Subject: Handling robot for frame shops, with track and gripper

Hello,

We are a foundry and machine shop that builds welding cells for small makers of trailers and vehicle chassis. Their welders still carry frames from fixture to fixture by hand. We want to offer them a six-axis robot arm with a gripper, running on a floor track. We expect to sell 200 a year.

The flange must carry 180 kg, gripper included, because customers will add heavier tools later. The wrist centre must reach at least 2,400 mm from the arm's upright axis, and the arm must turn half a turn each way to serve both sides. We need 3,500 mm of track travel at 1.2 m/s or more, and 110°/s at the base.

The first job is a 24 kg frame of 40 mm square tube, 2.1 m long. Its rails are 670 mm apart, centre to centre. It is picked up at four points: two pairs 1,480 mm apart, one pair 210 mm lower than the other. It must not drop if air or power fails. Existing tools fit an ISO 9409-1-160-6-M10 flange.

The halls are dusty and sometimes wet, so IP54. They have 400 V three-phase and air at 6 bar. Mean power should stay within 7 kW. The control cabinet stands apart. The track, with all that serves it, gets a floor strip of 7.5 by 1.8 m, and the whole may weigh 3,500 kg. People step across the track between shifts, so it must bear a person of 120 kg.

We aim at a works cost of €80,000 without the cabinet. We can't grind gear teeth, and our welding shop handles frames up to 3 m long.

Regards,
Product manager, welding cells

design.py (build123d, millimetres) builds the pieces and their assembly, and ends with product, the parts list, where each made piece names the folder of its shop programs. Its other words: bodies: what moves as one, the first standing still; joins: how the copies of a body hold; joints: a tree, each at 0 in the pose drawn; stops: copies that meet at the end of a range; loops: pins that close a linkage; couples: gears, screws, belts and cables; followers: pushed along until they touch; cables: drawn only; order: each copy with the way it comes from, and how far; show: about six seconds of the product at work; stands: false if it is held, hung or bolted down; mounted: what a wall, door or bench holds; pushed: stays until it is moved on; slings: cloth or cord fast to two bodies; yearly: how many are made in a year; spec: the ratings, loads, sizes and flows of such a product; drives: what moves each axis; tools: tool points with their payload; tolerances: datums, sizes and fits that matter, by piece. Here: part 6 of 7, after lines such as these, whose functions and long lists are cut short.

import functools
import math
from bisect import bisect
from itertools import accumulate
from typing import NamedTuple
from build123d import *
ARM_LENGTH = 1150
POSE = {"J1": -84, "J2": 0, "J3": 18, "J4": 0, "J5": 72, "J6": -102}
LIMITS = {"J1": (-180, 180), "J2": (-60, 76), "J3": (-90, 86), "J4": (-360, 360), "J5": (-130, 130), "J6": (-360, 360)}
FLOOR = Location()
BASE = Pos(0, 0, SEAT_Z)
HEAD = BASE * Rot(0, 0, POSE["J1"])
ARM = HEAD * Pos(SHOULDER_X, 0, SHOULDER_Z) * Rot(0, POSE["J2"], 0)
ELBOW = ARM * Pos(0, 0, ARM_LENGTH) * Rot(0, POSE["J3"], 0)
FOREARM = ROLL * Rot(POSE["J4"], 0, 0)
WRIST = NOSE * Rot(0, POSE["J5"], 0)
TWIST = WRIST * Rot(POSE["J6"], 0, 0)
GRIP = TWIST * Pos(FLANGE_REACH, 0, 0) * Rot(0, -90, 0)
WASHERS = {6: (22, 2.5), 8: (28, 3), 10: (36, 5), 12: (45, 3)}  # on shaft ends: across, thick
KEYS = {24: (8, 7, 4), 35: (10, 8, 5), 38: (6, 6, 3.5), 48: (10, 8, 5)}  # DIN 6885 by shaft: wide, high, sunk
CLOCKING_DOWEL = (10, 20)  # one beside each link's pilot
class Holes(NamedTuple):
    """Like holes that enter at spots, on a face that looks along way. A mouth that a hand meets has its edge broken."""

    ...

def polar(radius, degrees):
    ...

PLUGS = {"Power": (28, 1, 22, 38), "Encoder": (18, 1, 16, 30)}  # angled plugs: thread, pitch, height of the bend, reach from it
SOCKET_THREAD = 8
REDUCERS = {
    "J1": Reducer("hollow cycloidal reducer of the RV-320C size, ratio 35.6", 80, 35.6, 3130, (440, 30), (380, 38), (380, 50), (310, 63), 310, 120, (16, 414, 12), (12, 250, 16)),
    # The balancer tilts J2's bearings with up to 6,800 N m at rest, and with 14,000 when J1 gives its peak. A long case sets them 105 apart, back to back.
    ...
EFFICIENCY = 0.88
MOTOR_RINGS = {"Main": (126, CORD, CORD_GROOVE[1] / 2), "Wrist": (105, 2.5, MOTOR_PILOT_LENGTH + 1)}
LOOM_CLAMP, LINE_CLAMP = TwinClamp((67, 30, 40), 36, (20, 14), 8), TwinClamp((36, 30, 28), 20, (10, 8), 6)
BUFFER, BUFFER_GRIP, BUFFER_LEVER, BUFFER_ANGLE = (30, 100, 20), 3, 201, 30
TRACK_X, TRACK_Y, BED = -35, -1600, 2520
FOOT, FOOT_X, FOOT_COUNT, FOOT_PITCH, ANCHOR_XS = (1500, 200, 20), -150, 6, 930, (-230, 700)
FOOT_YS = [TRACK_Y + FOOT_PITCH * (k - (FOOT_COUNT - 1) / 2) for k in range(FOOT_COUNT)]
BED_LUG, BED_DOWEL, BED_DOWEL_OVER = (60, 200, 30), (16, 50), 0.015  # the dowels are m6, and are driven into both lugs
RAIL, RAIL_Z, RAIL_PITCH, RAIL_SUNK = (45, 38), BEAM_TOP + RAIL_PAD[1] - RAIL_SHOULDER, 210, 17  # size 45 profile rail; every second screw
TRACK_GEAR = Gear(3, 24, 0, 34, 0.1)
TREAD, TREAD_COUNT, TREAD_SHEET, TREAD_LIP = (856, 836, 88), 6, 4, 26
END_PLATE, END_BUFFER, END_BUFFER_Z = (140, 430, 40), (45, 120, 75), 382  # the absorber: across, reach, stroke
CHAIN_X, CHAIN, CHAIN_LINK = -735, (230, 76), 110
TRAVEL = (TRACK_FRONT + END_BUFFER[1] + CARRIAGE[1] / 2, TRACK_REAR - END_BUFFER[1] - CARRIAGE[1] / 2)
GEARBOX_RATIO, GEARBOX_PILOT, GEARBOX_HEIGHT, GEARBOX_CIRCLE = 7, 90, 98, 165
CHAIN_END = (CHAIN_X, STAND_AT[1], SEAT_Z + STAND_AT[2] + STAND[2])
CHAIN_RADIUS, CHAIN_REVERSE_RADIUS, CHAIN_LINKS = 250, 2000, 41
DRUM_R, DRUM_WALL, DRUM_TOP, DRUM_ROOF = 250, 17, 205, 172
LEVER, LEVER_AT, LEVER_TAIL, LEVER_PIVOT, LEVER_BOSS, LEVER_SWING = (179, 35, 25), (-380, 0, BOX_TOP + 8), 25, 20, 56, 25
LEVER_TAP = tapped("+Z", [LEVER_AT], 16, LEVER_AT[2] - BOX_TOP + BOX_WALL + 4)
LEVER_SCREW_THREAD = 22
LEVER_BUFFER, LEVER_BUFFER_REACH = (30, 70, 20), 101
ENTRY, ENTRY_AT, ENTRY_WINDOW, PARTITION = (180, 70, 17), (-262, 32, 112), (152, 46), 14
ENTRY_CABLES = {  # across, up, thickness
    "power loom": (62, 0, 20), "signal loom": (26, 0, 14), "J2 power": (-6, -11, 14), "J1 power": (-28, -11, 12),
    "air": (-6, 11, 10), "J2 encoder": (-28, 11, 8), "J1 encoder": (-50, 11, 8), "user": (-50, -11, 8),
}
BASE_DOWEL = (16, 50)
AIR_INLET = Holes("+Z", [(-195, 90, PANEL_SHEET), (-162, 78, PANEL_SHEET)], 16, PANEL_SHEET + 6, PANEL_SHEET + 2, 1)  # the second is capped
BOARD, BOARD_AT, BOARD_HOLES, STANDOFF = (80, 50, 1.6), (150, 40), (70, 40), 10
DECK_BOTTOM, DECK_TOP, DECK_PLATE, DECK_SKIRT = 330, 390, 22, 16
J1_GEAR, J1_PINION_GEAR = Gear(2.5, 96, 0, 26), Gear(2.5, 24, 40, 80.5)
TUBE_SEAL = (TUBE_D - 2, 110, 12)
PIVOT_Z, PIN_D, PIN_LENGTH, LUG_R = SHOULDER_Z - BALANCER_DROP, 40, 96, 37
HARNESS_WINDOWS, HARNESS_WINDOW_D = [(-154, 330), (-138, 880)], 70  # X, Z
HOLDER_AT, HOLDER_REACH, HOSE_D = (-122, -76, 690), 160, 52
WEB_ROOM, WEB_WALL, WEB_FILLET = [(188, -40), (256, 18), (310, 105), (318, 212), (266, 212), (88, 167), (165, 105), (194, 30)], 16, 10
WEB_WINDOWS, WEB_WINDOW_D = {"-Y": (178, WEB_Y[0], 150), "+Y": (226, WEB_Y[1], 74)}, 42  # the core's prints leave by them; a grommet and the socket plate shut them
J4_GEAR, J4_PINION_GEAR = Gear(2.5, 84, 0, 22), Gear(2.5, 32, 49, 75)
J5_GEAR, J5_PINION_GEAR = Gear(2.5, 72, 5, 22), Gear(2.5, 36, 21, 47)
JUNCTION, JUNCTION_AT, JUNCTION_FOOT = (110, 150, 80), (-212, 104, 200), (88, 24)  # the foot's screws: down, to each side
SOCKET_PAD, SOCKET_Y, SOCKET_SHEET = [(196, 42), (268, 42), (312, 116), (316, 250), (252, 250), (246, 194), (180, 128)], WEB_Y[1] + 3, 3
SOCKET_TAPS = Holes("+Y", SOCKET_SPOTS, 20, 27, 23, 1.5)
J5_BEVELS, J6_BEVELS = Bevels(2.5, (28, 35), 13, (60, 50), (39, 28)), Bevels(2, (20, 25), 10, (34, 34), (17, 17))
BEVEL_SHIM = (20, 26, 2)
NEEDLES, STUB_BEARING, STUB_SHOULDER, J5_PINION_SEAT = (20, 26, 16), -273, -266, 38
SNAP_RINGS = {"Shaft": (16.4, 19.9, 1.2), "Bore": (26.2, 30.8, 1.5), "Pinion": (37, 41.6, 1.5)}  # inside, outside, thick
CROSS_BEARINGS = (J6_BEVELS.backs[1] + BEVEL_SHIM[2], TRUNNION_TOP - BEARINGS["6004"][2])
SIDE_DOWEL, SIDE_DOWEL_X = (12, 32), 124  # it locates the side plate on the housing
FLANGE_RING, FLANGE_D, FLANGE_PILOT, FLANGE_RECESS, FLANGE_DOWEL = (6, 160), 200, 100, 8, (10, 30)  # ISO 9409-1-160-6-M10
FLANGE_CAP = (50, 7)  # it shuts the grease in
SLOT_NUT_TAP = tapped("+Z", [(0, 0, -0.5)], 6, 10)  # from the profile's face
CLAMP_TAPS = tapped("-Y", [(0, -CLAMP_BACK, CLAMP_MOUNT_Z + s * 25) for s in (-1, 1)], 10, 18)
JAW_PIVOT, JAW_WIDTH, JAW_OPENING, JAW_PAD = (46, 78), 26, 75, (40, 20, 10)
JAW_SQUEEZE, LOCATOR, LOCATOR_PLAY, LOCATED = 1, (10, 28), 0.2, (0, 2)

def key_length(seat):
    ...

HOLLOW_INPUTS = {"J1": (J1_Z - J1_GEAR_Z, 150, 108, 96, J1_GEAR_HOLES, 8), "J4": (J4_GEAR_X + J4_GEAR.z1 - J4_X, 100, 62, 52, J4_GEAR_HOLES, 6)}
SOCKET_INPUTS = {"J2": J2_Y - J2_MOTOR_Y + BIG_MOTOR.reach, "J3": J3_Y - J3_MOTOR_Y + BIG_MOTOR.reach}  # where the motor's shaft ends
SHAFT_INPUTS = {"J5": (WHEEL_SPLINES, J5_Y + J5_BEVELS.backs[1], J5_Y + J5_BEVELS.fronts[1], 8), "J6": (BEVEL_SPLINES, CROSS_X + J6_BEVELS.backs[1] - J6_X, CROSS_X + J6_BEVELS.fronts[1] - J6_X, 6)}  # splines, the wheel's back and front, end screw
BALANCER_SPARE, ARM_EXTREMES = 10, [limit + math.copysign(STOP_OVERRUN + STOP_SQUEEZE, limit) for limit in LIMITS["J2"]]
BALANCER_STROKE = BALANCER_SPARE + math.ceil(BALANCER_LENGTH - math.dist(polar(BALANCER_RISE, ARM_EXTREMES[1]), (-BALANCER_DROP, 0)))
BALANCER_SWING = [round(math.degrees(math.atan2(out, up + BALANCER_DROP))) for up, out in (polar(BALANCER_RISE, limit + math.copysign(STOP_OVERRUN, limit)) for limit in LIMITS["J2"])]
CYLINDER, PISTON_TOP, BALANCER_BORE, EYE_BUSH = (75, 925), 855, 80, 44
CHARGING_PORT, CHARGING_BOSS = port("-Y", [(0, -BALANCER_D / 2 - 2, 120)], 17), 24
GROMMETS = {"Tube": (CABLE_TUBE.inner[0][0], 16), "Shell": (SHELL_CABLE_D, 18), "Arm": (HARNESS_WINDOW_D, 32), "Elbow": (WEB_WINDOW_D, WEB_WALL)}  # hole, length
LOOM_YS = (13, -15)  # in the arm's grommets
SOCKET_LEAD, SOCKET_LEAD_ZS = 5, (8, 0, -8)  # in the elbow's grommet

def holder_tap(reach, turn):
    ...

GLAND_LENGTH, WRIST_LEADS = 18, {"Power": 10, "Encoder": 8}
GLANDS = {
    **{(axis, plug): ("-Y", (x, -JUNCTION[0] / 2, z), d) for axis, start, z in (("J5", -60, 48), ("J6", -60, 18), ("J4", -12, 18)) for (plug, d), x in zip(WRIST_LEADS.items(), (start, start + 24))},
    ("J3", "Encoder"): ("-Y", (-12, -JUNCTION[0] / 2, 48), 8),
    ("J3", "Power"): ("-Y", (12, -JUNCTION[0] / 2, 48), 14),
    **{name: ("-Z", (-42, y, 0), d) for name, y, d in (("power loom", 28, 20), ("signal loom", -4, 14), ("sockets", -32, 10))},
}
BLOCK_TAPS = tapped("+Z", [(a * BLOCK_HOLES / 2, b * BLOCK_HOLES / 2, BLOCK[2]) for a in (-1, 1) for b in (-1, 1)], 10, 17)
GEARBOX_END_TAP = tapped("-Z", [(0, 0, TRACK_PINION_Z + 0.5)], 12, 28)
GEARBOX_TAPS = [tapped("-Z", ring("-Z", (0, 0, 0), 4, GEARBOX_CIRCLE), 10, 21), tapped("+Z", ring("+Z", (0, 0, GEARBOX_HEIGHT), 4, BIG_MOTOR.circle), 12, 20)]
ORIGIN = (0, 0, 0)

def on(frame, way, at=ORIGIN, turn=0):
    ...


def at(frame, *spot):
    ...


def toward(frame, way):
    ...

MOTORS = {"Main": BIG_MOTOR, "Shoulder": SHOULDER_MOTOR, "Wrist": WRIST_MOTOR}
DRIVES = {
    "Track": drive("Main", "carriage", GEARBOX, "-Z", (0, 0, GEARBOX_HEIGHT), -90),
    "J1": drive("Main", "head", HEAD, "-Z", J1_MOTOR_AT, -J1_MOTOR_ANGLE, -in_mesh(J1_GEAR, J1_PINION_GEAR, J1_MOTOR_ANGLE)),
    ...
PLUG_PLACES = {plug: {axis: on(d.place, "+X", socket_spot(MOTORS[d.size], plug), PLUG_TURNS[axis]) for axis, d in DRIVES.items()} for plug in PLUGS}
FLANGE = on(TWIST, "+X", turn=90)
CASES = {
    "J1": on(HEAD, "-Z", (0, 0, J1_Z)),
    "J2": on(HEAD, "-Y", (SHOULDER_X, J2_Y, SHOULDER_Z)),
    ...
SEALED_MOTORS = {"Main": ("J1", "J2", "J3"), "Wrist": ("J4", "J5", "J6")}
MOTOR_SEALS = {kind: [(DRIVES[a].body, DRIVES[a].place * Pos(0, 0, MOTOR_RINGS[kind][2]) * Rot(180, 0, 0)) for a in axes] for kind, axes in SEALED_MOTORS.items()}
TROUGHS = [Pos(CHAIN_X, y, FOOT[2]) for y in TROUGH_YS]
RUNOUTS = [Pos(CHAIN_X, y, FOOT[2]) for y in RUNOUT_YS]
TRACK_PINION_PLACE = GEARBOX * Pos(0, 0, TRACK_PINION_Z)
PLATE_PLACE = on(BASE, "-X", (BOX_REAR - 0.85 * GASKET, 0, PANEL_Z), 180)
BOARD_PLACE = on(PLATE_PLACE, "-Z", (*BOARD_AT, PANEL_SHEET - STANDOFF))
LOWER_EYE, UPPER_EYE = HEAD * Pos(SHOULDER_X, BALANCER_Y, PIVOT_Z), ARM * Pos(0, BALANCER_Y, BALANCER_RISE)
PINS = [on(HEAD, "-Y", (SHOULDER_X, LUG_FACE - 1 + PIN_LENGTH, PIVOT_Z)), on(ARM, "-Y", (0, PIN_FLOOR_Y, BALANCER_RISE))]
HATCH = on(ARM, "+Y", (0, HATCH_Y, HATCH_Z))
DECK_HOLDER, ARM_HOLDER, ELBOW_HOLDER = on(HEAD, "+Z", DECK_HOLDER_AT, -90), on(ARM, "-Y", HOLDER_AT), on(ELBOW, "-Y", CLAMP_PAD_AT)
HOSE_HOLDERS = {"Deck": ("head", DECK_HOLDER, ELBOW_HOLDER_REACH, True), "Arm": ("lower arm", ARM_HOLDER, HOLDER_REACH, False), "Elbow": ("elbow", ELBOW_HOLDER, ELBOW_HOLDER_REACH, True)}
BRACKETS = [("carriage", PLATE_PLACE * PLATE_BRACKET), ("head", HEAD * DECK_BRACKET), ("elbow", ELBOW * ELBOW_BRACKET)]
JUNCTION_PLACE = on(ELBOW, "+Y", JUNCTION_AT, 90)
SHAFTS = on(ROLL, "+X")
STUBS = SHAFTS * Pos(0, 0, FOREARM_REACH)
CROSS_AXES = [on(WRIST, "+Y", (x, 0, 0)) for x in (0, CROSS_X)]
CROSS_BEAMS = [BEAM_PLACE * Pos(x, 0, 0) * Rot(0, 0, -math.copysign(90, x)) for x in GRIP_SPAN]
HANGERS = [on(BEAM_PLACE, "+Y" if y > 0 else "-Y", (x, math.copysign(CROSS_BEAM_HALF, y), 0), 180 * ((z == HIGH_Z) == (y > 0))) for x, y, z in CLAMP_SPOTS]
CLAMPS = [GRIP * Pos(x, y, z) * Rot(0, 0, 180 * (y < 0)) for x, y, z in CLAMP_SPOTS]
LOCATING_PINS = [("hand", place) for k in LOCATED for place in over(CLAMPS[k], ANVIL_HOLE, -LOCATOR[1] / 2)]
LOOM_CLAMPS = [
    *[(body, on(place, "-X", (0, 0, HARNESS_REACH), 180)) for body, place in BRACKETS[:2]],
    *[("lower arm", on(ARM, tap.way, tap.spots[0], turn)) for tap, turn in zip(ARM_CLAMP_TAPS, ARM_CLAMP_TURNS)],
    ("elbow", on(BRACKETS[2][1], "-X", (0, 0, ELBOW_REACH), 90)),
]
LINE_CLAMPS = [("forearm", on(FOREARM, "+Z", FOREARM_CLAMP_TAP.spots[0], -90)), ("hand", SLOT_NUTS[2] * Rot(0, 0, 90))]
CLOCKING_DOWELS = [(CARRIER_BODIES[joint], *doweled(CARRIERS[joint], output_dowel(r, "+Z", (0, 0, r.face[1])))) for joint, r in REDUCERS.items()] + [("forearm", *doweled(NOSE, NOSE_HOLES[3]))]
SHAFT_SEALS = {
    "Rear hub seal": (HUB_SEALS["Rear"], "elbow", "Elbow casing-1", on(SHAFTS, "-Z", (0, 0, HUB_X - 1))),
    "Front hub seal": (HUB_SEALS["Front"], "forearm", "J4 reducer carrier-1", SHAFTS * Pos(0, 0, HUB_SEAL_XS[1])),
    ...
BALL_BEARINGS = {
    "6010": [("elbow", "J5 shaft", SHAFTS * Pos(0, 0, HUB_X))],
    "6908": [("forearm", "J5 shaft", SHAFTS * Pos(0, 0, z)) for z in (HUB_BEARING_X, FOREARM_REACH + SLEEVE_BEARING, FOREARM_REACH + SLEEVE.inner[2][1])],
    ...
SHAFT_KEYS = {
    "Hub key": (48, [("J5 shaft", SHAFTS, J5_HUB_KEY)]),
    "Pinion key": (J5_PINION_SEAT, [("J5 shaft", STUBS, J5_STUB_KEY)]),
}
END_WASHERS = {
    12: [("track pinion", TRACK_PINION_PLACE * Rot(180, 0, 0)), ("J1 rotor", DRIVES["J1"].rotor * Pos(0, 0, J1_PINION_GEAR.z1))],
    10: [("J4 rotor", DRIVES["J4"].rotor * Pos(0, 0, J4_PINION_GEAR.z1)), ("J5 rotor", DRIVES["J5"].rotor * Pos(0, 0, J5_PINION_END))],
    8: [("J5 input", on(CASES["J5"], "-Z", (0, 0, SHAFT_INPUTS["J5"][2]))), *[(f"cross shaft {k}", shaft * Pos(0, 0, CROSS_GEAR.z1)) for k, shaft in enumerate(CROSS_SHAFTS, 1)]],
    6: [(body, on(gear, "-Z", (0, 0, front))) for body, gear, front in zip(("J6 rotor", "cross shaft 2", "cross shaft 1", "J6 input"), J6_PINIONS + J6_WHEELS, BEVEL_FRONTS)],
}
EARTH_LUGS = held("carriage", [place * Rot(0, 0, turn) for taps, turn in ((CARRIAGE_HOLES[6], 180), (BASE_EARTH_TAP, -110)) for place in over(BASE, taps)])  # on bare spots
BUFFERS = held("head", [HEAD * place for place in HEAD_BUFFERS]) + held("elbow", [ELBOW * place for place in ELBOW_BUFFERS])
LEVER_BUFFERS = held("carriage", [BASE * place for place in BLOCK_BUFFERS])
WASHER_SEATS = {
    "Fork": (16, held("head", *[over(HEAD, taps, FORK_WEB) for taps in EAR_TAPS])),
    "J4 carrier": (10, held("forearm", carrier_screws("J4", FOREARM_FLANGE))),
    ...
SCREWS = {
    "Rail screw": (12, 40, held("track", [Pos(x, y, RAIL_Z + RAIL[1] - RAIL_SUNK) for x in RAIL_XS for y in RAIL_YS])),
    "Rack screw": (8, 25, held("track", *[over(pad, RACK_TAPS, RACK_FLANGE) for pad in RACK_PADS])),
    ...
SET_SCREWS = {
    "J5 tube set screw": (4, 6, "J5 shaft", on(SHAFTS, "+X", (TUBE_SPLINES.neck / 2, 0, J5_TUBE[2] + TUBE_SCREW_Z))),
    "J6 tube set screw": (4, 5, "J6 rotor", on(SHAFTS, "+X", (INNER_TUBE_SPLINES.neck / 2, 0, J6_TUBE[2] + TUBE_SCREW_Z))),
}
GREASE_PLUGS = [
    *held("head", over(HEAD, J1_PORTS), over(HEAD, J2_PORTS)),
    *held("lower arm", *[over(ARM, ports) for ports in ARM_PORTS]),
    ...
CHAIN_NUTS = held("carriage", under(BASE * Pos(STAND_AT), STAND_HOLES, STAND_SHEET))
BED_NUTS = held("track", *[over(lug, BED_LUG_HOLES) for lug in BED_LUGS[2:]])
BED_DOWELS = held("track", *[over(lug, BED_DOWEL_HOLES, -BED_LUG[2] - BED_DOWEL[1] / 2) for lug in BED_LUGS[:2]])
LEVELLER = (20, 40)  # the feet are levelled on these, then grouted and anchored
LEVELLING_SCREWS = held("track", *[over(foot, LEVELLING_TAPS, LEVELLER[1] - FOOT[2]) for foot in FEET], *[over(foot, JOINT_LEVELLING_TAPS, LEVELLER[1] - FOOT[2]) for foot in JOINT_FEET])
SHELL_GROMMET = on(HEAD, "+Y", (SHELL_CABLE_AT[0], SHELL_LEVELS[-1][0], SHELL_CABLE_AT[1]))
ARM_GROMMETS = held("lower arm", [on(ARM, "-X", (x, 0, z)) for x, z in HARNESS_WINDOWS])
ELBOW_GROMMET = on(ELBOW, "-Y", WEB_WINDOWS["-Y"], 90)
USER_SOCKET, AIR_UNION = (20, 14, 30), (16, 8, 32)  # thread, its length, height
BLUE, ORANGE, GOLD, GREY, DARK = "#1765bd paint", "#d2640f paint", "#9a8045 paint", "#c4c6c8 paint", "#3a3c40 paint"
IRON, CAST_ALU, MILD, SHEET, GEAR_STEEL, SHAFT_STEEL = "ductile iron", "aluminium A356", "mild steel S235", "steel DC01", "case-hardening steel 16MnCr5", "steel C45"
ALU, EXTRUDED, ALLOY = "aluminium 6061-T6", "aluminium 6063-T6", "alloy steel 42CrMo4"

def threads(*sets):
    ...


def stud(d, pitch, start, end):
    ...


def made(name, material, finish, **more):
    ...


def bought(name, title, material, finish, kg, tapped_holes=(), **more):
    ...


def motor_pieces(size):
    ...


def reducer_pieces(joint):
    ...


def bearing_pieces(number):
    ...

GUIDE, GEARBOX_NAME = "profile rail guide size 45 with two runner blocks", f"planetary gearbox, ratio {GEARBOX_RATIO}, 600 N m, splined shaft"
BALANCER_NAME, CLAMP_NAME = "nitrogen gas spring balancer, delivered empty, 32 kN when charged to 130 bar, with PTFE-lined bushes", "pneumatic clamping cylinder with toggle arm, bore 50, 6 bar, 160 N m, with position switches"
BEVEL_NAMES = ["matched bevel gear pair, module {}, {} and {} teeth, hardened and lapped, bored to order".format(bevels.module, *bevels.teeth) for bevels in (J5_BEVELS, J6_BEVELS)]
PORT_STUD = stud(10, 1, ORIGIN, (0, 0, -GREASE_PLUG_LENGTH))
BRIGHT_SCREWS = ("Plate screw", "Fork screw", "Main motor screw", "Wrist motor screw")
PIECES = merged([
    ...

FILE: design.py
    made("Tread cover", MILD, "#d4d5d6 paint"),
    made("Chain trough", "galvanised steel DX51D", "zinc steel"),
    made("Glide shelf", "galvanised steel DX51D", "zinc steel"),
    made("Runout trough", "galvanised steel DX51D", "zinc steel"),
    made("Runout foot", MILD, GREY),
    made("Stop lever", SHAFT_STEEL, "zinc steel"),
    made("Carriage", MILD, ORANGE),
    made("Motor hood", SHEET, ORANGE),
    made("Hood end", SHEET, ORANGE),
    made("Pinion guard", MILD, ORANGE),
    made("Chain arm", MILD, ORANGE),
    made("Chain stand", MILD, ORANGE),
    *[made(name, IRON, BLUE) for name in ("Base", "Head", "Lower arm", "Elbow casing", "Wrist body")],
    *[made(name, CAST_ALU, BLUE) for name in ("Forearm", "Tilt housing", "Side plate", "Gear cover")],
    made("Fork bracket", "cast steel", GOLD),
    *[made(name, MILD, "zinc steel") for name in ("Connector plate", "Harness bracket", "Elbow bracket", "Beam plate")],
    made("Plate gasket", "rubber NBR", "black rubber"),
    made("Battery board", "FR4", "green"),
    *[made(name, SHEET, BLUE) for name in ("Hatch cover", "Socket plate")],
    *[made(name, GEAR_STEEL, "steel") for name in ("Track pinion", "J6 stub shaft")],
    # The servo gears run at 9 to 14 m/s, with at most 450 MPa on their flanks at rated torque and 710 at the peak, of 770 that their steel bears.
    # Such gears are case-hardened and ground. These are hobbed last, to grade 7, from bar that is quenched and tempered to 300 HB
    *[made(name, ALLOY, "steel") for name in ("J1 gear", "J1 pinion", "J4 gear", "J4 pinion", "J5 gear", "J5 pinion", "Cross gear")],
    *[made(name, SHAFT_STEEL, "steel") for name in ("Cable tube", "J5 hub", "Input sleeve", "J5 stub shaft", "Trunnion")],
    *[made(name, ALLOY, "steel") for name in ("Balancer pin", "Cross shaft", "J6 coupling", "J5 tube end", "J6 tube end")],
    *[made(name, "structural steel S355", "steel") for name in ("J5 drive tube", "J6 drive tube")],
    made("Tool flange", ALLOY, "blackened steel"),
    *[made(name, ALU, "aluminium") for name in ("Gripper adapter", "Clamp hanger")],
    *[made(name, EXTRUDED, "aluminium") for name in ("Main beam", "Cross beam")],
    made("Tread rib", MILD, "#d4d5d6 paint"),
    bought("Workpiece", "welded chassis frame of 40 mm square tube", "steel", DARK, 24, prop=True),
    *map(motor_pieces, MOTORS),
    *map(reducer_pieces, REDUCERS),
    *map(bearing_pieces, BALL_BEARINGS),
    bought("Rail", GUIDE, "steel", "steel", 49),
    bought("Runner block", GUIDE, "steel", "#4a4d52 paint", 2.9, threads(BLOCK_TAPS)),
    bought("Rack", "flanged toothed rack, module 3, hardened and ground", "steel", "blackened steel", 41),
    bought("Cable chain", f"closed cable chain 230 x 76, bend radius {CHAIN_RADIUS}, {CHAIN_LINKS} reverse-bend links with reverse radius (RBR) {CHAIN_REVERSE_RADIUS}, with end brackets", "PA6-GF30", "#8f9295 plastic", 22),
    bought("Gearbox housing", GEARBOX_NAME, "steel", "black paint", 14, threads(*GEARBOX_TAPS)),
    bought("Gearbox output", GEARBOX_NAME, "steel", "steel", 3, threads(GEARBOX_END_TAP)),
    bought("Gearbox planet", GEARBOX_NAME, "steel", "steel", 0.14),
    bought("Gearbox input", GEARBOX_NAME, "steel", "steel", 0.85),
    bought("Balancer cylinder", BALANCER_NAME, "steel", BLUE, 26, threads(CHARGING_PORT)),
    bought("Charging valve", "nitrogen charging and bleed valve M10 x 1, 250 bar, with cap", "steel", "zinc steel", 0.02, PORT_STUD),
    bought("Balancer rod", BALANCER_NAME, "steel", BLUE, 7),
    bought("Balancer bush", BALANCER_NAME, "phosphor bronze", "bronze", 0.1),
    bought("J5 bevel pinion", BEVEL_NAMES[0], "steel", "steel", 0.25),
    bought("J5 bevel wheel", BEVEL_NAMES[0], "steel", "steel", 0.45),
    bought("J6 bevel pinion", BEVEL_NAMES[1], "steel", "steel", 0.07),
    bought("J6 bevel wheel", BEVEL_NAMES[1], "steel", "steel", 0.12),
    bought("Clamp body", CLAMP_NAME, "aluminium", "aluminium", 2.8, threads(CLAMP_TAPS)),
    bought("Clamp jaw", CLAMP_NAME, "steel", "blackened steel", 0.85),
    bought("Jaw pad", CLAMP_NAME, "TPU", "#d2640f plastic", 0.03),
    bought("Locating pin", "locating pin {} p6 x {} with a tapered nose, hardened and ground".format(*LOCATOR), "steel", "steel", 0.015),
    bought("Slot nut", "T-slot nut M6 for slot 8", "steel", "zinc steel", 0.018, threads(SLOT_NUT_TAP)),
    bought("Valve block", "valve block, four 5/2 valves, 24 V, with sensor inputs", "aluminium", "aluminium", 1),
    bought("Junction box", "junction box with terminal block and cable glands, 400 V 76 A", "steel", DARK, 1.4),
    bought("Power connector", "heavy-duty modular connector size 48B, 400 V, 10 contacts of 70 A, 9 of 40 A and 12 of 10 A, with lever-locked hood", "aluminium", "#a9acae paint", 1.6),
    bought("Base connector", "heavy-duty connector size 16B, 72 signal contacts, with lever-locked hood", "aluminium", "#a9acae paint", 0.6),
    bought("Air cap", "blanking cap M16 x 1", "PA6", "black plastic", 0.02, stud(AIR_UNION[0], AIR_INLET.pitch, ORIGIN, (0, 0, -AIR_UNION[1]))),
    bought("Socket cap", "push-on dust cap", "TPE", "#c0281e plastic", 0.005),
    bought("Dust cap", "push-on protective cap", "TPE", "black plastic", 0.008),
    *[bought(name, "twin cable clamp DIN 3015-3 with rubber inserts, for {} and {}".format(*clamp.cables), "PP", "black plastic", kg) for name, clamp, kg in (("Loom clamp", LOOM_CLAMP, 0.08), ("Line clamp", LINE_CLAMP, 0.03))],
    bought("Battery pack", "encoder battery pack, lithium 3.6 V 8 Ah, with plug", "ABS", "black plastic", 0.08),
    bought("Air inlet", "push-in air union M16 x 1", "brass", "nickel", 0.04, stud(AIR_UNION[0], AIR_INLET.pitch, ORIGIN, (0, 0, -AIR_UNION[1]))),
    bought("User socket", "bulkhead socket M20 x 1.5", "brass", "nickel", 0.08, stud(USER_SOCKET[0], SOCKET_TAPS.pitch, ORIGIN, (0, 0, -USER_SOCKET[1]))),
    *[bought(f"{plug} plug", f"keyed angled plug M{d} x {pitch}, with cable clamp", "zinc", "#55585c paint", d / 280, threads(Holes("-Z", [(0, 0, -SOCKET_THREAD)], d, SOCKET_THREAD, SOCKET_THREAD, pitch))) for plug, (d, pitch, *_) in PLUGS.items()],
    *[bought(f"{name} hose holder", f"clamping holder for corrugated hose {HOSE_D}, reach {reach}", "PA6", "black plastic", 0.3 if turn else 0.4, threads(holder_tap(reach, turn))) for name, (_, _, reach, turn) in HOSE_HOLDERS.items()],
    *[bought(name, "polyurethane buffer pad {} x {} x {}, 92 Shore A, on a steel backing".format(*size), "TPU", "black rubber", kg) for name, size, kg in (("Buffer", BUFFER, 0.12), ("Lever buffer", LEVER_BUFFER, 0.08))],
    bought("End buffer", f"hydraulic emergency shock absorber, stroke {END_BUFFER[2]}, 3,000 J, with front flange", "steel", "blackened steel", 2.2),
    bought("Lever screw", f"shoulder screw ISO 7379 {LEVER_PIVOT} x {LEVER[2]}", "steel", "zinc steel", 0.16, stud(LEVER_TAP.d, LEVER_TAP.pitch, ORIGIN, (0, 0, -LEVER_SCREW_THREAD))),
    bought("Earth lug", "crimped ring terminal M6 for 10 mm2", "copper", "zinc steel", 0.006),
    *[bought(f"{place} grommet", f"split grommet for a hole of {hole}", "rubber CR", "black rubber", hole * length / 50000) for place, (hole, length) in GROMMETS.items()],
    bought("Flange cap", "sealing cap {} x {}".format(*FLANGE_CAP), "rubber NBR", "black rubber", 0.015),
    bought("Bevel shim", "shim ring {} x {} x {}, chosen to set the backlash".format(*BEVEL_SHIM), "steel", "steel", 0.0034),

    {f"{kind} motor O-ring": {"bought": f"ORING {bore}x{cord}"} for kind, (bore, cord, _) in MOTOR_RINGS.items()},
    bought("Tube seal", "radial lip seal {} x {} x {}".format(*TUBE_SEAL), "rubber NBR", "black rubber", 0.05),
    *[bought(name, "radial lip seal {} x {} x {}".format(*sizes), "rubber FKM", "black rubber", sizes[1] * sizes[2] / 25000) for name, (sizes, *_) in SHAFT_SEALS.items()],
    bought("Needle bearing", "drawn cup needle bearing HK 2016, {} x {} x {}".format(*NEEDLES), "steel", "steel", 0.02),
    *[bought(f"{kind} snap ring", f"snap ring circlip {size}", "spring steel", "blackened steel", kg, flexible=True) for kind, size, kg in zip(SNAP_RINGS, ("SW 17", "SB 30", "SW 38"), (0.0009, 0.0023, 0.0032))],
    bought("Grease plug", "taper plug DIN 906 M10 x 1", "steel", "zinc steel", 0.004, PORT_STUD),
    bought("Drain plug", "drain and breather plug M10 x 1 with a sintered filter, IP54", "brass", "nickel", 0.01, PORT_STUD),
    bought("Cable entry", "split cable entry frame with slit rubber inserts and a foam gasket, IP54, for an opening of {} x {}".format(*ENTRY_WINDOW), "PA6", "black plastic", 0.2),
    *[bought(name, "parallel key DIN 6885 A {} x {} x {:g}".format(*KEYS[shaft][:2], key_length(seats[0][2])), "steel", "steel", 7e-6 * math.prod(KEYS[shaft][:2]) * key_length(seats[0][2])) for name, (shaft, seats) in SHAFT_KEYS.items()],
    *[bought(f"End washer M{size}", f"hardened shaft end washer M{size}, {across} x {thick}", "steel", "zinc steel", 5.5e-6 * across**2 * thick) for size, (across, thick) in WASHERS.items()],
    {name: {"bought": f"ISO4762 M{size}x{length}", "finish": "zinc steel" if name in BRIGHT_SCREWS else "blackened steel"} for name, (size, length, _) in SCREWS.items()},
    {name: {"bought": f"ISO4026 M{size}x{length}"} for name, (size, length, _, _) in SET_SCREWS.items()},
    {"Chain nut": {"bought": "ISO4032 M8"}, "Bed nut": {"bought": "ISO4032 M16"}, "Standoff": {"bought": f"STANDOFF M3x{STANDOFF}"}, "Levelling screw": {"bought": "ISO4026 M{}x{}".format(*LEVELLER)}},
    {f"{name} washer": {"bought": f"ISO7089 M{size}"} for name, (size, _) in WASHER_SEATS.items()},
    {name: {"bought": f"ISO2338 {d}x{length}"} for name, (d, length) in (("Side plate dowel", SIDE_DOWEL), ("Base dowel", BASE_DOWEL), ("Bed dowel", BED_DOWEL))},
    *[bought(name, "diamond dowel pin {} p6 x {}, hardened and ground".format(*size), "steel", "steel", kg) for name, size, kg in (("Clocking dowel", CLOCKING_DOWEL, 0.01), ("Flange dowel", FLANGE_DOWEL, 0.015))],
])


def each(name, count):
    return [f"{name}-{k + 1}" for k in range(count)]


def first(*names):
    return [f"{name}-1" for name in names]


def motor_part(axis, part):
    size = DRIVES[axis].size
    return f"{size} motor {part}-{[a for a, d in DRIVES.items() if d.size == size].index(axis) + 1}"


def motor_parts(axis, parts=("housing", "stator", "rotor", "brake", "encoder")):
    return [motor_part(axis, part) for part in parts]


def plugs(axis):
    return [f"{plug} plug-{list(DRIVES).index(axis) + 1}" for plug in PLUGS]


def case_parts(joint):
    return [*first(f"{joint} reducer case", f"{joint} output seal"), *each(f"{joint} main bearing", 2)]


def carrier_parts(joint):
    return [f"{joint} reducer carrier-1", *each(f"{joint} cycloid disc", 2), *each(f"{joint} crankshaft", 3)]


# Axes: the body before and the body after, the frame and the direction, the reducer's fixed side, and the speed.
AXES = {
    "J1": ("carriage", "head", HEAD, "+Z", "head", 125),
    "J2": ("head", "lower arm", ARM, "+Y", "head", 115),
    "J3": ("lower arm", "elbow", ELBOW, "+Y", "elbow", 125),
    "J4": ("elbow", "forearm", FOREARM, "+X", "elbow", 182),
    "J5": ("forearm", "wrist", WRIST, "+Y", "forearm", 175),
    "J6": ("wrist", "hand", TWIST, "+X", "wrist", 265),
}
BODIES = {
    "track": [],
    "carriage": [*each("Runner block", 4), *each("Hood end", 2), *each("Base dowel", 2), *each("Standoff", 4), *first("Power connector", "Base connector", "Air cap", "Carriage", "Gearbox housing", "Motor hood", "Pinion guard", "Chain arm", "Chain stand", "Base", "Cable tube", "Cable entry", "Drain plug", "Tube grommet", "Lever screw", "Plate gasket", "Connector plate", "Air inlet", "Battery board", "Battery pack")],
    "track pinion": [*first("Gearbox output", "Track pinion"), *each("Gearbox planet", 3)],
    "Track rotor": first("Gearbox input"),
    "stop lever": first("Stop lever"),
    "head": [*first("Head", "Tube seal", "Shell grommet", "Balancer pin", "Deck hose holder"), *each("Fork bracket", 4)],
    "J1 input": first("J1 gear", "J1 reducer input"),
    "J1 rotor": first("J1 pinion"),
    "balancer": first("Balancer cylinder", "Balancer bush", "Charging valve"),
    "balancer rod": ["Balancer rod-1", "Balancer bush-2"],
    "lower arm": [*first("Lower arm", "Hatch cover", "Arm hose holder"), "Balancer pin-2"],
    "J2 rotor": first("J2 reducer input"),
    "elbow": [*first("Elbow casing", "Elbow hose holder", "Junction box", "Elbow grommet", "Socket plate", "Socket cap"), *each("User socket", 3), *each("Dust cap", 2)],
    "J3 rotor": first("J3 reducer input"),
    "J4 input": first("J4 gear", "J4 reducer input"),
    "J4 rotor": first("J4 pinion"),
    "J5 shaft": [*first("J5 gear", "J5 hub", "J5 drive tube", "J5 stub shaft", "J5 bevel pinion", "Pinion snap ring", "Needle bearing", "Bore snap ring"), *each("J5 tube end", 2)],
    "J5 rotor": first("J5 pinion"),
    "J6 rotor": [*first("J6 coupling", "J6 drive tube", "J6 stub shaft", "Shaft snap ring", "J6 bevel pinion"), *each("J6 tube end", 2)],
    "forearm": first("Forearm", "Wrist body", "Input sleeve"),
    "J5 input": first("J5 bevel wheel", "J5 reducer input"),
    "wrist": [*first("Tilt housing", "Side plate", "Side plate dowel", "Gear cover"), *each("Trunnion", 2)],
    "cross shaft 1": first("Cross shaft", "Cross gear", "Bevel shim", "J6 bevel wheel"),
    "cross shaft 2": ["Cross shaft-2", "Cross gear-2", "Bevel shim-2", "J6 bevel pinion-2"],
    "J6 input": ["J6 bevel wheel-2", "J6 reducer input-1"],
    "hand": [*first("Tool flange", "Flange cap", "Flange dowel", "Gripper adapter", "Main beam", "Beam plate", "Valve block"), *each("Slot nut", 3), *each("Cross beam", 2), *each("Clamp hanger", 4), *each("Clamp body", 4), "Workpiece-1"],
    **{f"jaw {k}": [f"Clamp jaw-{k}", f"Jaw pad-{k}"] for k in range(1, 5)},
}
for axis, motor in DRIVES.items():
    BODIES[motor.body] += motor_parts(axis, ("housing", "stator", "brake", "encoder")) + plugs(axis)
    BODIES[f"{axis} rotor"].append(motor_part(axis, "rotor"))
for joint, (before, after, _, _, fixed, _) in AXES.items():
    BODIES[fixed] += [*case_parts(joint), f"{joint} O-ring-1"]
    BODIES[after if fixed == before else before] += [*carrier_parts(joint), f"{joint} face O-ring-1"]
SMALL_PARTS = {
    **{name: entry[-1] for name, entry in (SCREWS | SHAFT_KEYS).items()},
    **{name: [entry[2:]] for name, entry in SET_SCREWS.items()},
    **{f"End washer M{size}": copies for size, copies in END_WASHERS.items()},
    **{f"Bearing {number} {side} ring": [copy[k:] for copy in copies] for number, copies in BALL_BEARINGS.items() for k, side in enumerate(("outer", "inner"))},
    "Grease plug": GREASE_PLUGS,
    "Buffer": BUFFERS,
    "Chain nut": CHAIN_NUTS,
    "Bed nut": BED_NUTS,
    "Levelling screw": LEVELLING_SCREWS,
    "Clocking dowel": CLOCKING_DOWELS,
    "Harness bracket": BRACKETS[:2],
    "Elbow bracket": BRACKETS[2:],
    "Loom clamp": LOOM_CLAMPS,
    "Line clamp": LINE_CLAMPS,
    **{f"{name} washer": copies for name, (_, copies) in WASHER_SEATS.items()},
    **{name: [(body, place)] for name, (_, body, _, place) in SHAFT_SEALS.items()},
    "Earth lug": EARTH_LUGS,
    "Locating pin": LOCATING_PINS,
    "Bed dowel": BED_DOWELS,
    "Lever buffer": LEVER_BUFFERS,
    "Arm grommet": ARM_GROMMETS,
    **{f"{kind} motor O-ring": copies for kind, copies in MOTOR_SEALS.items()},
}
for name, copies in SMALL_PARTS.items():
    for k, (owner, *_) in enumerate(copies, 1):
        BODIES[owner].append(f"{name}-{k}")


def hinge(name, parent, frame, way="+Z", moves=None, **more):
    return {"name": name, "type": "hinge", "on": parent, "moves": moves or name, "at": at(frame, *ORIGIN), "axis": toward(frame, way), **more}


# The controller limits every axis. Shock absorbers back it up on the track, pads at both ends of J2 and J3, and the padded stop lever on J1;
# the wrist has no stop of its own
JOINTS = [
    {"name": "Track", "type": "slide", "on": "track", "moves": "carriage", "at": [TRACK_X, 0, RAIL_Z + RAIL[1]], "axis": [0, 1, 0], "range": list(TRAVEL)},
    *[hinge(joint, before, frame, way, after, range=[limit - POSE[joint] for limit in LIMITS[joint]]) for joint, (before, after, frame, way, _, _) in AXES.items()],
    *[hinge(f"{axis} rotor", motor.body, motor.place) for axis, motor in DRIVES.items()],
    *[hinge(f"{joint} input", AXES[joint][4], CASES[joint]) for joint in (*HOLLOW_INPUTS, *SHAFT_INPUTS)],
    hinge("track pinion", "carriage", TRACK_PINION_PLACE),
    hinge("J5 shaft", "elbow", STUBS * Pos(0, 0, -J5_BEVELS.backs[0])),
    *[hinge(f"cross shaft {k}", "wrist", axis * Pos(0, 0, CROSS_BEARINGS[1])) for k, axis in enumerate(CROSS_AXES, 1)],
    hinge("stop lever", "carriage", BASE * Pos(LEVER_AT), range=[-LEVER_SWING, LEVER_SWING]),
    hinge("balancer", "head", LOWER_EYE, "+Y", range=BALANCER_SWING),
    {"name": "balancer rod", "type": "slide", "on": "balancer", "moves": "balancer rod", "at": at(LOWER_EYE, 0, 0, PISTON_TOP), "axis": [0, 0, 1], "range": [-BALANCER_STROKE, BALANCER_SPARE]},
    *[hinge(f"jaw {k}", "hand", clamp * Pos(0, *JAW_PIVOT), "+X", range=[0, JAW_OPENING]) for k, clamp in enumerate(CLAMPS, 1)],
]


def geared(follows, driver, ratio, *between, unit=False):
    return {"follows": follows, "drive": driver, "ratio": ratio, "between": list(between), **({"unit": True} if unit else {})}


J1_STAGE, J4_STAGE, J5_STAGE = (wheel.teeth / pinion.teeth for wheel, pinion in ((J1_GEAR, J1_PINION_GEAR), (J4_GEAR, J4_PINION_GEAR), (J5_GEAR, J5_PINION_GEAR)))
J5_BEVEL, J6_BEVEL = (bevels.teeth[1] / bevels.teeth[0] for bevels in (J5_BEVELS, J6_BEVELS))
COUPLES = [
    geared("track pinion", "Track", math.degrees(1 / TRACK_GEAR.radius), "Track pinion-1", "Rack-1"),
    geared("Track rotor", "track pinion", -GEARBOX_RATIO, "Gearbox input-1", "Gearbox planet-1", unit=True),
    *[geared(f"{joint} {'rotor' if joint in SOCKET_INPUTS else 'input'}", joint, r.ratio, f"{joint} reducer input-1", f"{joint} reducer carrier-1", unit=True) for joint, r in REDUCERS.items()],
    geared("J1 rotor", "J1 input", -J1_STAGE, "J1 pinion-1", "J1 gear-1"),
    geared("J4 rotor", "J4 input", -J4_STAGE, "J4 pinion-1", "J4 gear-1"),
    geared("J5 shaft", "J5 input", J5_BEVEL, "J5 bevel pinion-1", "J5 bevel wheel-1"),
    geared("J5 rotor", "J5 shaft", -J5_STAGE, "J5 pinion-1", "J5 gear-1"),
    geared("cross shaft 2", "J6 input", -J6_BEVEL, "J6 bevel pinion-2", "J6 bevel wheel-2"),
    geared("cross shaft 1", "cross shaft 2", -1, "Cross gear-1", "Cross gear-2"),
    geared("J6 rotor", "cross shaft 1", J6_BEVEL, "J6 bevel pinion-1", "J6 bevel wheel-1"),
]
STAGES = {"J1": J1_STAGE, "J2": 1, "J3": 1, "J4": J4_STAGE, "J5": J5_STAGE * J5_BEVEL, "J6": J6_BEVEL**2}
GAIN = {"Track": GEARBOX_RATIO * 1000 / TRACK_GEAR.radius, **{joint: stage * REDUCERS[joint].ratio for joint, stage in STAGES.items()}}
TRACK_SPEED, CLAMP_TORQUE = 1500, 160


def servo(axis, speed, **more):
    motor = MOTORS[DRIVES[axis].size]
    rated, peak = (10 * int(torque * GAIN[axis] * EFFICIENCY / 10) for torque in (motor.rated, motor.peak))
    if axis in REDUCERS:
        rated, peak = min(rated, REDUCERS[axis].rated), min(peak, 2.5 * REDUCERS[axis].rated)
    return {"joint": axis, "by": motor_parts(axis, ("housing", "rotor")), "rated": rated, "peak": peak, "speed": speed, "brake": True, **more}


def put(copies, frame=FLOOR, way="+Z", travel=100):
    return {"put": [copies] if isinstance(copies, str) else copies, "from": toward(frame, way), "travel": travel}


def group(name, start, *steps):
    return {"group": name, "steps": [{"put": [start] if isinstance(start, str) else start}, *steps]}


def fit(name, *numbers, travel=0, singly=False):
    """Steps that put small parts in along their own axes; all copies, or those numbered."""
    steps = {}
    for k, (_, *_, place) in enumerate(SMALL_PARTS[name], 1):
        if k in numbers or not numbers:
            steps.setdefault((k * singly, *toward(place, "+Z")), []).append(f"{name}-{k}")
    return [{"put": copies, "from": way, "travel": travel or SCREWS[name][1] + 14} for (_, *way), copies in steps.items()]


def fit_on_washers(name, singly=False):
    return [*fit(f"{name} washer", travel=20, singly=singly), *fit(f"{name} screw", singly=singly)]


def clamp_on(kind, k):
    return [*fit(f"{kind} clamp", k, travel=130 if (kind, k) == ("Loom", 3) else 10), *fit(f"{kind} clamp screw", k)]


def clamp_in(k):
    unit = [f"{part}-{k + 1}" for part in ("Clamp body", "Clamp jaw", "Jaw pad")]
    if k not in LOCATED:
        return [put(unit, CLAMPS[k], "+Y", 20)]
    pin = {**put(f"Locating pin-{LOCATED.index(k) + 1}", CLAMPS[k], "-Z", 20), "aside": jaws_aside(k)}
    return [group(f"clamp {k + 1}", unit, pin), put(f"@clamp {k + 1}", CLAMPS[k], "+Y", 20)]


def jaws_aside(*clamps):
    return {f"{part}-{k + 1}": [40 * v for v in toward(CLAMPS[k], (0, 1, -0.1))] for k in clamps for part in ("Clamp jaw", "Jaw pad")}


def tube_in(joint, travel):
    ends = [put(f"{joint} tube end-{k}", SHAFTS, way, 15) for k, way in ((1, "-Z"), (2, "+Z"))]
    return [group(f"{joint} tube", f"{joint} drive tube-1", *ends), put(f"@{joint} tube", SHAFTS, "+Z", travel), *fit(f"{joint} tube set screw", travel=10)]


def key(name, k):
    return put(f"{name}-{k}", SHAFT_KEYS[name][1][k - 1][1], "+X", 15)


def bearing(number, k, way="+Z", travel=40):
    return put([f"Bearing {number} {side} ring-{k}" for side in ("outer", "inner")], BALL_BEARINGS[number][k - 1][2], way, travel)


def reducer_group(joint, *steps):
    return group(f"{joint} reducer", [*case_parts(joint), *carrier_parts(joint), f"{joint} reducer input-1"], put(f"{joint} O-ring-1", CASES[joint], "-Z", 30), put(f"{joint} face O-ring-1", CASES[joint], "+Z", 10), *fit("Clocking dowel", list(REDUCERS).index(joint) + 1, travel=15), *steps)


def reducer_in(joint, *steps, travel=150):
    return [reducer_group(joint, *steps), put(f"@{joint} reducer", CASES[joint], "+Z", travel), *fit(f"{joint} case screw")]


def motor_in(axis, *steps, travel=130):
    name, axes = ("Wrist motor screw", ["J4", "J5", "J6"]) if DRIVES[axis].size == "Wrist" else ("Main motor screw", ["Track", "J1", "J2", "J3"])
    start = 4 * axes.index(axis) + 1
    seal = [step for kind, sealed in SEALED_MOTORS.items() if axis in sealed for step in fit(f"{kind} motor O-ring", sealed.index(axis) + 1, travel=20)]
    return [*seal, group(f"{axis} motor", motor_parts(axis), *steps), put(f"@{axis} motor", DRIVES[axis].place, "-Z", travel), *fit(name, *range(start, start + 4), travel=260, singly=True), put(plugs(axis), DRIVES[axis].place, "+X", 12)]


def end_fixing(size, k, screw=None, number=None):
    return [*fit(f"End washer M{size}", k, travel=10), *fit(screw or f"End screw M{size}", number or k)]


def cross_unit(k, bevel, number):
    axis = CROSS_AXES[k - 1]
    steps = [bearing("6004", 2 * k), put(f"Cross shaft-{k}", axis, "-Z", 130), bearing("6004", 2 * k - 1, "-Z"), put(f"Bevel shim-{k}", axis, "-Z", 30), put(bevel, axis, "-Z", 30), *end_fixing(6, number)]
    return [group(f"trunnion {k}", f"Trunnion-{k}", *steps), put(f"@trunnion {k}", axis, "+Z", 140), *fit("Trunnion screw", *range(4 * k - 3, 4 * k + 1)), put(f"Cross gear-{k}", axis, "+Z", 40), *end_fixing(8, k + 1)]


def tread_ribs(k):
    return [f"Tread rib-{2 * k - 1}", f"Tread rib-{2 * k}"]


def tread_on(k):
    return [group(f"tread {k}", f"Tread cover-{k}", put(tread_ribs(k), way="-Z", travel=100)), put(f"@tread {k}", travel=200)]


ANCHORED = [*each("Foot plate", FOOT_COUNT), *each("Joint foot", 2), *each("Runout foot", len(RUNOUTS))]  # the floor's anchors come with the site
TRACK_STEPS = [
    {"put": ANCHORED},
    *fit("Levelling screw", travel=30),
    *[put([f"{name}-{k}", f"{name}-{k + 1}"], travel=250) for name in ("Track beam", "Rail pad", "Bed lug") for k in (1, 3)],
    *[put(pad, way="+X") for pad in each("Rack pad", 2)],
    *fit("Bed bolt"),
    *fit("Bed nut", travel=25),
    *fit("Bed dowel", travel=70),
    put(each("End plate", 4), travel=450),
    *[step for k in range(1, TREAD_COUNT + 1) for step in tread_on(k)],
    *fit("Tread screw"),
    *[put([f"Rail-{k}", f"Runner block-{2 * k - 1}", f"Runner block-{2 * k}"], travel=150) for k in (1, 2)],
    *fit("Rail screw"),
    put("Rack-1", way="+X"),
    *fit("Rack screw"),
    put([*each("Chain trough", len(TROUGHS)), *each("Runout trough", len(RUNOUTS))], travel=200),
    put(each("Glide shelf", len(TROUGHS) - 1), travel=200),
    *fit("Trough screw", travel=170),
    put(each("End buffer", 2), way="+Y", travel=130),
    put(each("End buffer", 4)[2:], way="-Y", travel=130),
    *fit("End buffer screw"),
    group("gearbox", [*first("Gearbox housing", "Gearbox input", "Gearbox output"), *each("Gearbox planet", 3)], put("Track pinion-1", way="-Z", travel=50), *end_fixing(12, 1)),
    group("carriage", "Carriage-1", put("@gearbox", travel=250), *fit("Gearbox screw"), put("Pinion guard-1", way="-Z"), *fit("Guard screw")),
    put("@carriage", travel=250),
    *fit("Block screw"),
    *motor_in("Track"),
    group("hood", "Motor hood-1", put("Hood end-1", way="-Y", travel=20), put("Hood end-2", way="+Y", travel=20)),
    put("@hood", travel=350),
    *fit("Hood screw"),
]
FOOT_STEPS = [
    group("base", "Base-1", put("Cable tube-1", way="-Z", travel=420), put("Drain plug-1", way="-Z", travel=20), *fit("Lever buffer", travel=20), *fit("Lever buffer screw")),
    group(
        "foot",
        "Head-1",
        *reducer_in("J1", put("J1 gear-1", HEAD, "+Z", 40), *fit("J1 gear screw")),
        put("@base", way="-Z", travel=300),
        *fit("J1 carrier screw"),
        put("Tube seal-1", travel=30),
    ),
    put("@foot"),
    *fit("Base bolt", singly=True),
    put(each("Base dowel", 2), travel=70),
    *fit("Grease plug", 1, 2, travel=15, singly=True),
    put("Stop lever-1", travel=40),
    put("Lever screw-1", travel=55),
    group("deck clamp", "Harness bracket-2", *clamp_on("Loom", 2)),
    put("@deck clamp", travel=20),
    *fit("Bracket screw", 1, 2),
    put("Deck hose holder-1", travel=20),
    *fit("Holder screw", 1, 2),
    *motor_in("J1", put("J1 pinion-1", DRIVES["J1"].place, "+Z", 90), *end_fixing(12, 2)),
    *fit("Buffer", 1, 2, travel=40),
    *fit("Buffer screw", 1, 2, 3, 4),
    *reducer_in("J2", travel=50),
    *motor_in("J2"),
    *fit("Input screw", 1),
    put("Lower arm-1", ARM, "-Y", 300),
    *fit("J2 carrier screw"),
]
WRIST_STEPS = [
    group(
        "wrist",
        "Wrist body-1",
        *reducer_in("J5", put("J5 bevel wheel-1", CASES["J5"], "-Z", 40), *end_fixing(8, 1), travel=80),
        bearing("6912", 1),
        *fit("Cheek seal", travel=15),
        group(
            "input sleeve",
            "Input sleeve-1",
            bearing("6908", 2, "-Z"),
            bearing("6908", 3),
            *fit("Sleeve seal", travel=15),
            put("J5 stub shaft-1", STUBS, "-Z", 240),
            key("Pinion key", 1),
            put("J5 bevel pinion-1", STUBS, "+Z", 40),
            put("Pinion snap ring-1", STUBS, "+Z", 15),
            put("Needle bearing-1", STUBS, "+Z", 30),
            *fit("Stub seal", travel=25),
            group("inner stub", "J6 stub shaft-1", bearing("6903", 1, "-Z", 60), put("Shaft snap ring-1", STUBS, "-Z", 50)),
            put("@inner stub", STUBS, "-Z", 280),
            put("Bore snap ring-1", STUBS, "-Z", 50),
            put("J6 bevel pinion-1", STUBS, "+Z", 30),
            *end_fixing(6, 1),
        ),
        put("@input sleeve", STUBS, "-Z", 350),
        *fit("Sleeve screw"),
        put("Tilt housing-1", WRIST, "+Y", 250),
        *cross_unit(1, "J6 bevel wheel-1", 3),
        *cross_unit(2, "J6 bevel pinion-2", 2),
        put("Gear cover-1", WRIST, "+Y", 40),
        *fit("Cover screw"),
        put("Side plate dowel-1", WRIST, "-Y", 20),
        put("Side plate-1", WRIST, "-Y", 40),
        *fit_on_washers("J5 carrier"),
        *fit_on_washers("Side plate"),
        *reducer_in("J6", put("J6 bevel wheel-2", CASES["J6"], "-Z", 30), *end_fixing(6, 4), travel=60),
        put("Tool flange-1", FLANGE, "+Z", 30),
        *fit("J6 carrier screw"),
        put("Flange cap-1", FLANGE, travel=20),
        *fit("Clocking dowel", 7, travel=15),
    ),
    put("@wrist", FOREARM, "+X", 120),
    *fit_on_washers("Wrist", singly=True),
]
ELBOW_STEPS = [
    group(
        "elbow",
        "Elbow casing-1",
        *reducer_in("J3", travel=60),
        *motor_in("J3"),
        *fit("Input screw", 2),
        put("Rear hub seal-1", SHAFTS, "+Z", 150),
        group("J5 hub", "J5 hub-1", key("Hub key", 1), put("J5 gear-1", SHAFTS, "+Z", 220), bearing("6010", 1, "-Z")),
        put("@J5 hub", SHAFTS, "+Z", 150),
        *reducer_in("J4", put("J4 gear-1", SHAFTS, "-Z", 30), *fit("J4 gear screw"), travel=200),
        *fit("Front hub seal", travel=70),
        bearing("6908", 1, travel=60),
        *motor_in("J4", put("J4 pinion-1", DRIVES["J4"].place, "+Z", 70), *end_fixing(10, 1, "J4 pinion screw")),
        *motor_in("J5", put("J5 pinion-1", DRIVES["J5"].place, "+Z", 70), *end_fixing(10, 2, "J5 pinion screw", 1)),
        *motor_in("J6", put("J6 coupling-1", SHAFTS, "+Z", 70), *fit("Coupling screw"), *tube_in("J6", 50), travel=770),
        put("Elbow grommet-1", ELBOW_GROMMET, travel=30),
        *fit("Buffer", 3, 4, travel=40),
        *fit("Buffer screw", 5, 6, 7, 8),
        group("elbow clamp", "Elbow bracket-1", *clamp_on("Loom", 5)),
        put("@elbow clamp", ELBOW, "+Z", 200),
        *fit("Bracket screw", 3, 4),
    ),
    put("@elbow", ELBOW, "+Y", 150),
    *fit("J3 carrier screw"),
    *tube_in("J5", 540),
    put("Forearm-1", FOREARM, "+X", 580),
    *fit_on_washers("J4 carrier", singly=True),
]
FITTING_STEPS = [
    *fit("Grease plug", travel=15, singly=True)[2:],
    {"put": [*first("Balancer cylinder", "Balancer rod"), *each("Balancer bush", 2)], "path": [[0, 0, 16], [250 * v for v in toward(HEAD, "+X")]]},
    *[put(f"Balancer pin-{k}", pin, "+Z", PIN_LENGTH + 5) for k, pin in enumerate(PINS, 1)],
    *fit("Pin screw"),
    put("Charging valve-1", HEAD, "-Y", 20),
    put("Tube grommet-1", travel=30),
    put("Shell grommet-1", SHELL_GROMMET, travel=30),
    *fit("Arm grommet", travel=45),
    *clamp_on("Loom", 3),
    *clamp_on("Loom", 4),
    *clamp_on("Line", 1),
    put("Hatch cover-1", HATCH, travel=30),
    *fit("Hatch screw"),
    put("Arm hose holder-1", ARM_HOLDER, travel=30),
    put("Elbow hose holder-1", ELBOW_HOLDER, travel=30),
    *fit("Holder screw", 3, 4, 5, 6, singly=True),
    *fit("Hose clamp screw", singly=True),
    put("Junction box-1", JUNCTION_PLACE, travel=30),
    *fit("Junction box screw"),
    put("Socket plate-1", ELBOW, "+Y", 20),
    *fit("Socket plate screw"),
    put(each("User socket", 3), ELBOW, "+Y", 20),
    put(["Socket cap-1", *each("Dust cap", 2)], ELBOW, "+Y", 20),
    put(each("Fork bracket", 2), HEAD, "-X", 40),
    put(each("Fork bracket", 4)[2:], HEAD, "+X", 30),
    *fit_on_washers("Fork"),
    group(
        "connector plate",
        "Connector plate-1",
        put(each("Standoff", 4), PLATE_PLACE, travel=15),
        put("Battery board-1", BOARD_PLACE, travel=20),
        *fit("Board screw"),
        put("Battery pack-1", BOARD_PLACE, travel=20),
        *fit("Battery screw"),
        put(first("Power connector", "Base connector"), PLATE_PLACE, travel=30),
        *fit("Power connector screw"),
        *fit("Connector screw"),
        put(first("Air inlet", "Air cap"), PLATE_PLACE, travel=15),
        group("plate clamp", "Harness bracket-1", *clamp_on("Loom", 1)),
        put("@plate clamp", PLATE_PLACE, "-Z", 20),
        *fit("Plate bracket screw"),
    ),
    put("Cable entry-1", BASE, "-X", 200),
    *fit("Entry screw"),
    put("Plate gasket-1", PLATE_PLACE, travel=20),
    put("@connector plate", PLATE_PLACE, travel=150),
    *fit("Plate screw"),
    group("chain bracket", "Chain arm-1", put("Chain stand-1")),
    put("@chain bracket"),
    *fit("Chain arm screw", travel=100),
    {"put": ["Cable chain-1"], "path": [[0, -105, 0], [0, 0, 200]]},
    {"put": each("Chain foot screw", 2), "path": [[0, 0, 200], [-400, 0, 0]]},
    *fit("Chain head screw"),
    *fit("Chain nut", travel=10),
    *fit("Earth lug", travel=20, singly=True),
    *fit("Earth screw", singly=True),
]
GRIPPER_STEPS = [
    put("Flange dowel-1", FLANGE, travel=20),
    put("Gripper adapter-1", FLANGE, travel=30),
    *fit("Adapter screw", travel=70),
    group(
        "gripper",
        "Main beam-1",
        *[put(nut, GRIP, "-X", 200) for nut in each("Slot nut", 2)],
        put("Slot nut-3", GRIP, "+X", 600),
        *clamp_on("Line", 2),
        put("Valve block-1", GRIP, travel=20),
        *fit("Valve screw"),
        *[put(f"Cross beam-{k}", beam, "+Y", 20) for k, beam in enumerate(CROSS_BEAMS, 1)],
        *fit("Cross beam screw"),
        *[put(f"Clamp hanger-{k}", hanger, travel=20) for k, hanger in enumerate(HANGERS, 1)],
        *fit("Hanger screw"),
        *[step for k in range(len(CLAMPS)) for step in clamp_in(k)],
        *fit("Clamp screw"),
    ),
    put("@gripper", GRIP, "-Z", 30),
    put("Beam plate-1", GRIP, "-Z", 30),
    *fit("Beam screw"),
    {**put("Workpiece-1", GRIP, "-Z", 400), "aside": jaws_aside(*range(len(CLAMPS)))},
]
WELDS = [
    *[(f"Foot plate-{k + 1}", f"Track beam-{2 * (y > TRACK_Y) + side}") for k, y in enumerate(FOOT_YS) for side in (1, 2)],
    *[(f"Joint foot-{k // 2 + 1}", beam) for k, beam in enumerate(each("Track beam", 4))],
    *[pair for name in ("Rail pad", "Bed lug", "End plate") for pair in zip(each(name, 4), each("Track beam", 4))],
    *zip(each("Rack pad", 2), each("Track beam", 4)[1::2]),
    *[(end, f"{joint} drive tube-1") for joint in ("J5", "J6") for end in each(f"{joint} tube end", 2)],
    *[(rib, f"Tread cover-{k}") for k in range(1, TREAD_COUNT + 1) for rib in tread_ribs(k)],
    *[(end, "Motor hood-1") for end in each("Hood end", 2)],
    ("Chain stand-1", "Chain arm-1"),
]
BEARING_FITS = [
    ("6010", "inner", 1, "J5 hub-1"),
    ("6908", "outer", 2, "Input sleeve-1"),
    ("6908", "outer", 3, "Input sleeve-1"),
    ("6912", "outer", 1, "Wrist body-1"),
]

PRESS_FITS = [
    ("Cable tube-1", "Base-1"),
    ("Tube seal-1", "Head-1"),
    ("Tube grommet-1", "Cable tube-1"),
    ("Shell grommet-1", "Head-1"),
    ("Elbow grommet-1", "Elbow casing-1"),
    *[(grommet, "Lower arm-1") for grommet in each("Arm grommet", 2)],
    ("Flange cap-1", "Tool flange-1"),
    ("Side plate dowel-1", "Tilt housing-1"),
    ("J5 gear-1", "J5 hub-1"),
    ("J5 bevel pinion-1", "J5 stub shaft-1"),
    ("Flange dowel-1", "Tool flange-1"),
    *[(pin, f"Clamp body-{k + 1}") for pin, k in zip(each("Locating pin", 2), LOCATED)],
    *[(dowel, f"Bed lug-{k // 2 + lug}") for k, dowel in enumerate(each("Bed dowel", 4)) for lug in (1, 3)],
    *[(f"Bearing {number} {side} ring-{k}", seat) for number, side, k, seat in BEARING_FITS],
    ("Needle bearing-1", "J5 stub shaft-1"),
    *zip(["Socket cap-1", *each("Dust cap", 2)], each("User socket", 3)),
    *[(f"{name}-1", seat) for name, (_, _, seat, _) in SHAFT_SEALS.items()],
    *[(dowel, "Carriage-1") for dowel in each("Base dowel", 2)],
    *zip(each("Clocking dowel", 7), first(*[f"{joint} reducer carrier" for joint in REDUCERS], "Wrist body")),
    *[(standoff, "Connector plate-1") for standoff in each("Standoff", 4)],
]


def route(body, frame, *points):
    """Points of a cable on one body: (x, y, z), or with the way in which it runs there."""
    return [(body, at(frame, *point[:3]), toward(frame, point[3]) if len(point) > 3 else None) for point in points]


def cable(d, finish, *routes):
    points = [point for part in routes for point in part]
    through = []
    for k, (body, spot, way) in enumerate(points):
        before, after = Vector(points[max(k - 1, 0)][1]), Vector(points[min(k + 1, len(points) - 1)][1])
        mean = sum((step.normalized() for step in (Vector(spot) - before, after - Vector(spot)) if step.length), Vector())
        through.append([body, spot, way or [round(v, 3) for v in mean.normalized()]])
    return {"d": d, "finish": finish, "through": through}


def into(axis, plug):
    return route(DRIVES[axis].body, PLUG_PLACES[plug][axis], (PLUGS[plug][3], 0, PLUGS[plug][2], "-X"))


def from_chain(x):
    return route("carriage", Pos(CHAIN_END), (x, -20, CHAIN[1] / 2, "+Y"), (x, 110, CHAIN[1] / 2, "+Y"))


def clamped(copy, clamp, k):
    body, place = copy
    return route(body, place, *[((0.5 - k) * clamp.pitch, s * clamp.size[1] / 2, clamp.size[2] / 2, "+Y") for s in (-1, 1)])


def through_j1(name, start, angle, radius=23, loom=None):
    """From the back of the connector plate, through the entry frame and the drum, and up the cable tube.

    The bundle is laid straight with J1 at zero. It hangs free over 600 between the frame and the clamp on the deck, where the thin cables are tied to the looms.
    """
    (x, y, _), (across, up, _) = start, ENTRY_CABLES[name]
    past_the_clamp = (-360, ENTRY_AT[1] + across - 0.3 * x, 165 if y > 0 else 72 if start == POWER_IN else ENTRY_AT[2] + up - 8)
    held_at = route("carriage", BASE, past_the_clamp) if loom is None else clamped(LOOM_CLAMPS[0], LOOM_CLAMP, loom)
    entry = route("carriage", BASE * Pos(ENTRY_AT), (-ENTRY[2], across, up, "+X"), (PARTITION / 2, across, up, "+X"))
    low, high = (polar(radius, angle + share * POSE["J1"]) for share in (0.55, -0.1))
    tube = route("carriage", BASE, (-100, low[1], 85, "+X"), (*low, DRUM_ROOF, "+Z")) + route("head", HEAD, (*high, DECK_TOP + 10, "+Z"))
    return route("carriage", PLATE_PLACE, (x, y, -12, "-Z")) + held_at + entry + tube


def gland(name, inward=False):
    way, spot, _ = GLANDS[name]
    return route("elbow", on(JUNCTION_PLACE, way, spot), (0, 0, GLAND_LENGTH, "-Z" if inward else "+Z"))


def up_the_arm(k, loom):
    """A loop behind the shoulder gives J2 its slack.

    The looms pass J3 on the right, in a bow round the front of its axis. It is a fifth longer than the 415 which its clamps ever need, and bends on 4 diameters at least.
    """
    (low_x, low), (high_x, high) = HARNESS_WINDOWS
    y, (_, deck, inside, outside, elbow) = LOOM_YS[k], (clamped(copy, LOOM_CLAMP, k) for copy in LOOM_CLAMPS)
    shoulder = route("head", HEAD, (-165, 45 + y, 730, (-1, 0, 2))) + route("lower arm", ARM, (low_x - 150, y, low, "+X"), (low_x + 40, y, low, "+X"))
    out = route("lower arm", ARM, (high_x + 40, y, high, "-X"), (high_x - 10, y, high, "-X"), (high_x - 85 - y, -70, high, "-Y"), (high_x - 30, -120 - y, high + 55 - y, (1, 0, 0.9)))
    over_the_top = route("elbow", ELBOW, (-170, y - 105, 262 + y, (-1, 0.5, 0)), (JUNCTION_AT[0] - GLANDS[loom][1][1], -5, 255, (0, 1, -0.3)))
    bow = route("lower arm", ARM, (56 + 0.5 * y, y - 115, ARM_LENGTH + 25, (0.15, 0, 1)))
    return deck + shoulder + inside + out + outside + bow + elbow + over_the_top + gland(loom, True)


def from_box(axis, plug, *points):
    return cable(GLANDS[axis, plug][2], POWER if plug == "Power" else SIGNAL, gland((axis, plug)), route("elbow", ELBOW, *points), into(axis, plug))


def to_socket(x, y, z, spread):
    window = route("elbow", ELBOW_GROMMET, (spread, 0, 4, "-Z"), (spread, 0, -WEB_WALL, "-Z"))
    socket = route("elbow", ELBOW, (x - 45, 135, (z + WEB_WINDOWS["-Y"][2]) / 2), (x, y + SOCKET_SHEET - USER_SOCKET[1], z, "+Y"))
    return cable(SOCKET_LEAD, SIGNAL, gland("sockets"), route("elbow", ELBOW, (-150, 30, 232), (-100, 10, 218), (-10, 20, 194, "+X"), (130, 38, 170 + spread)), window, socket)
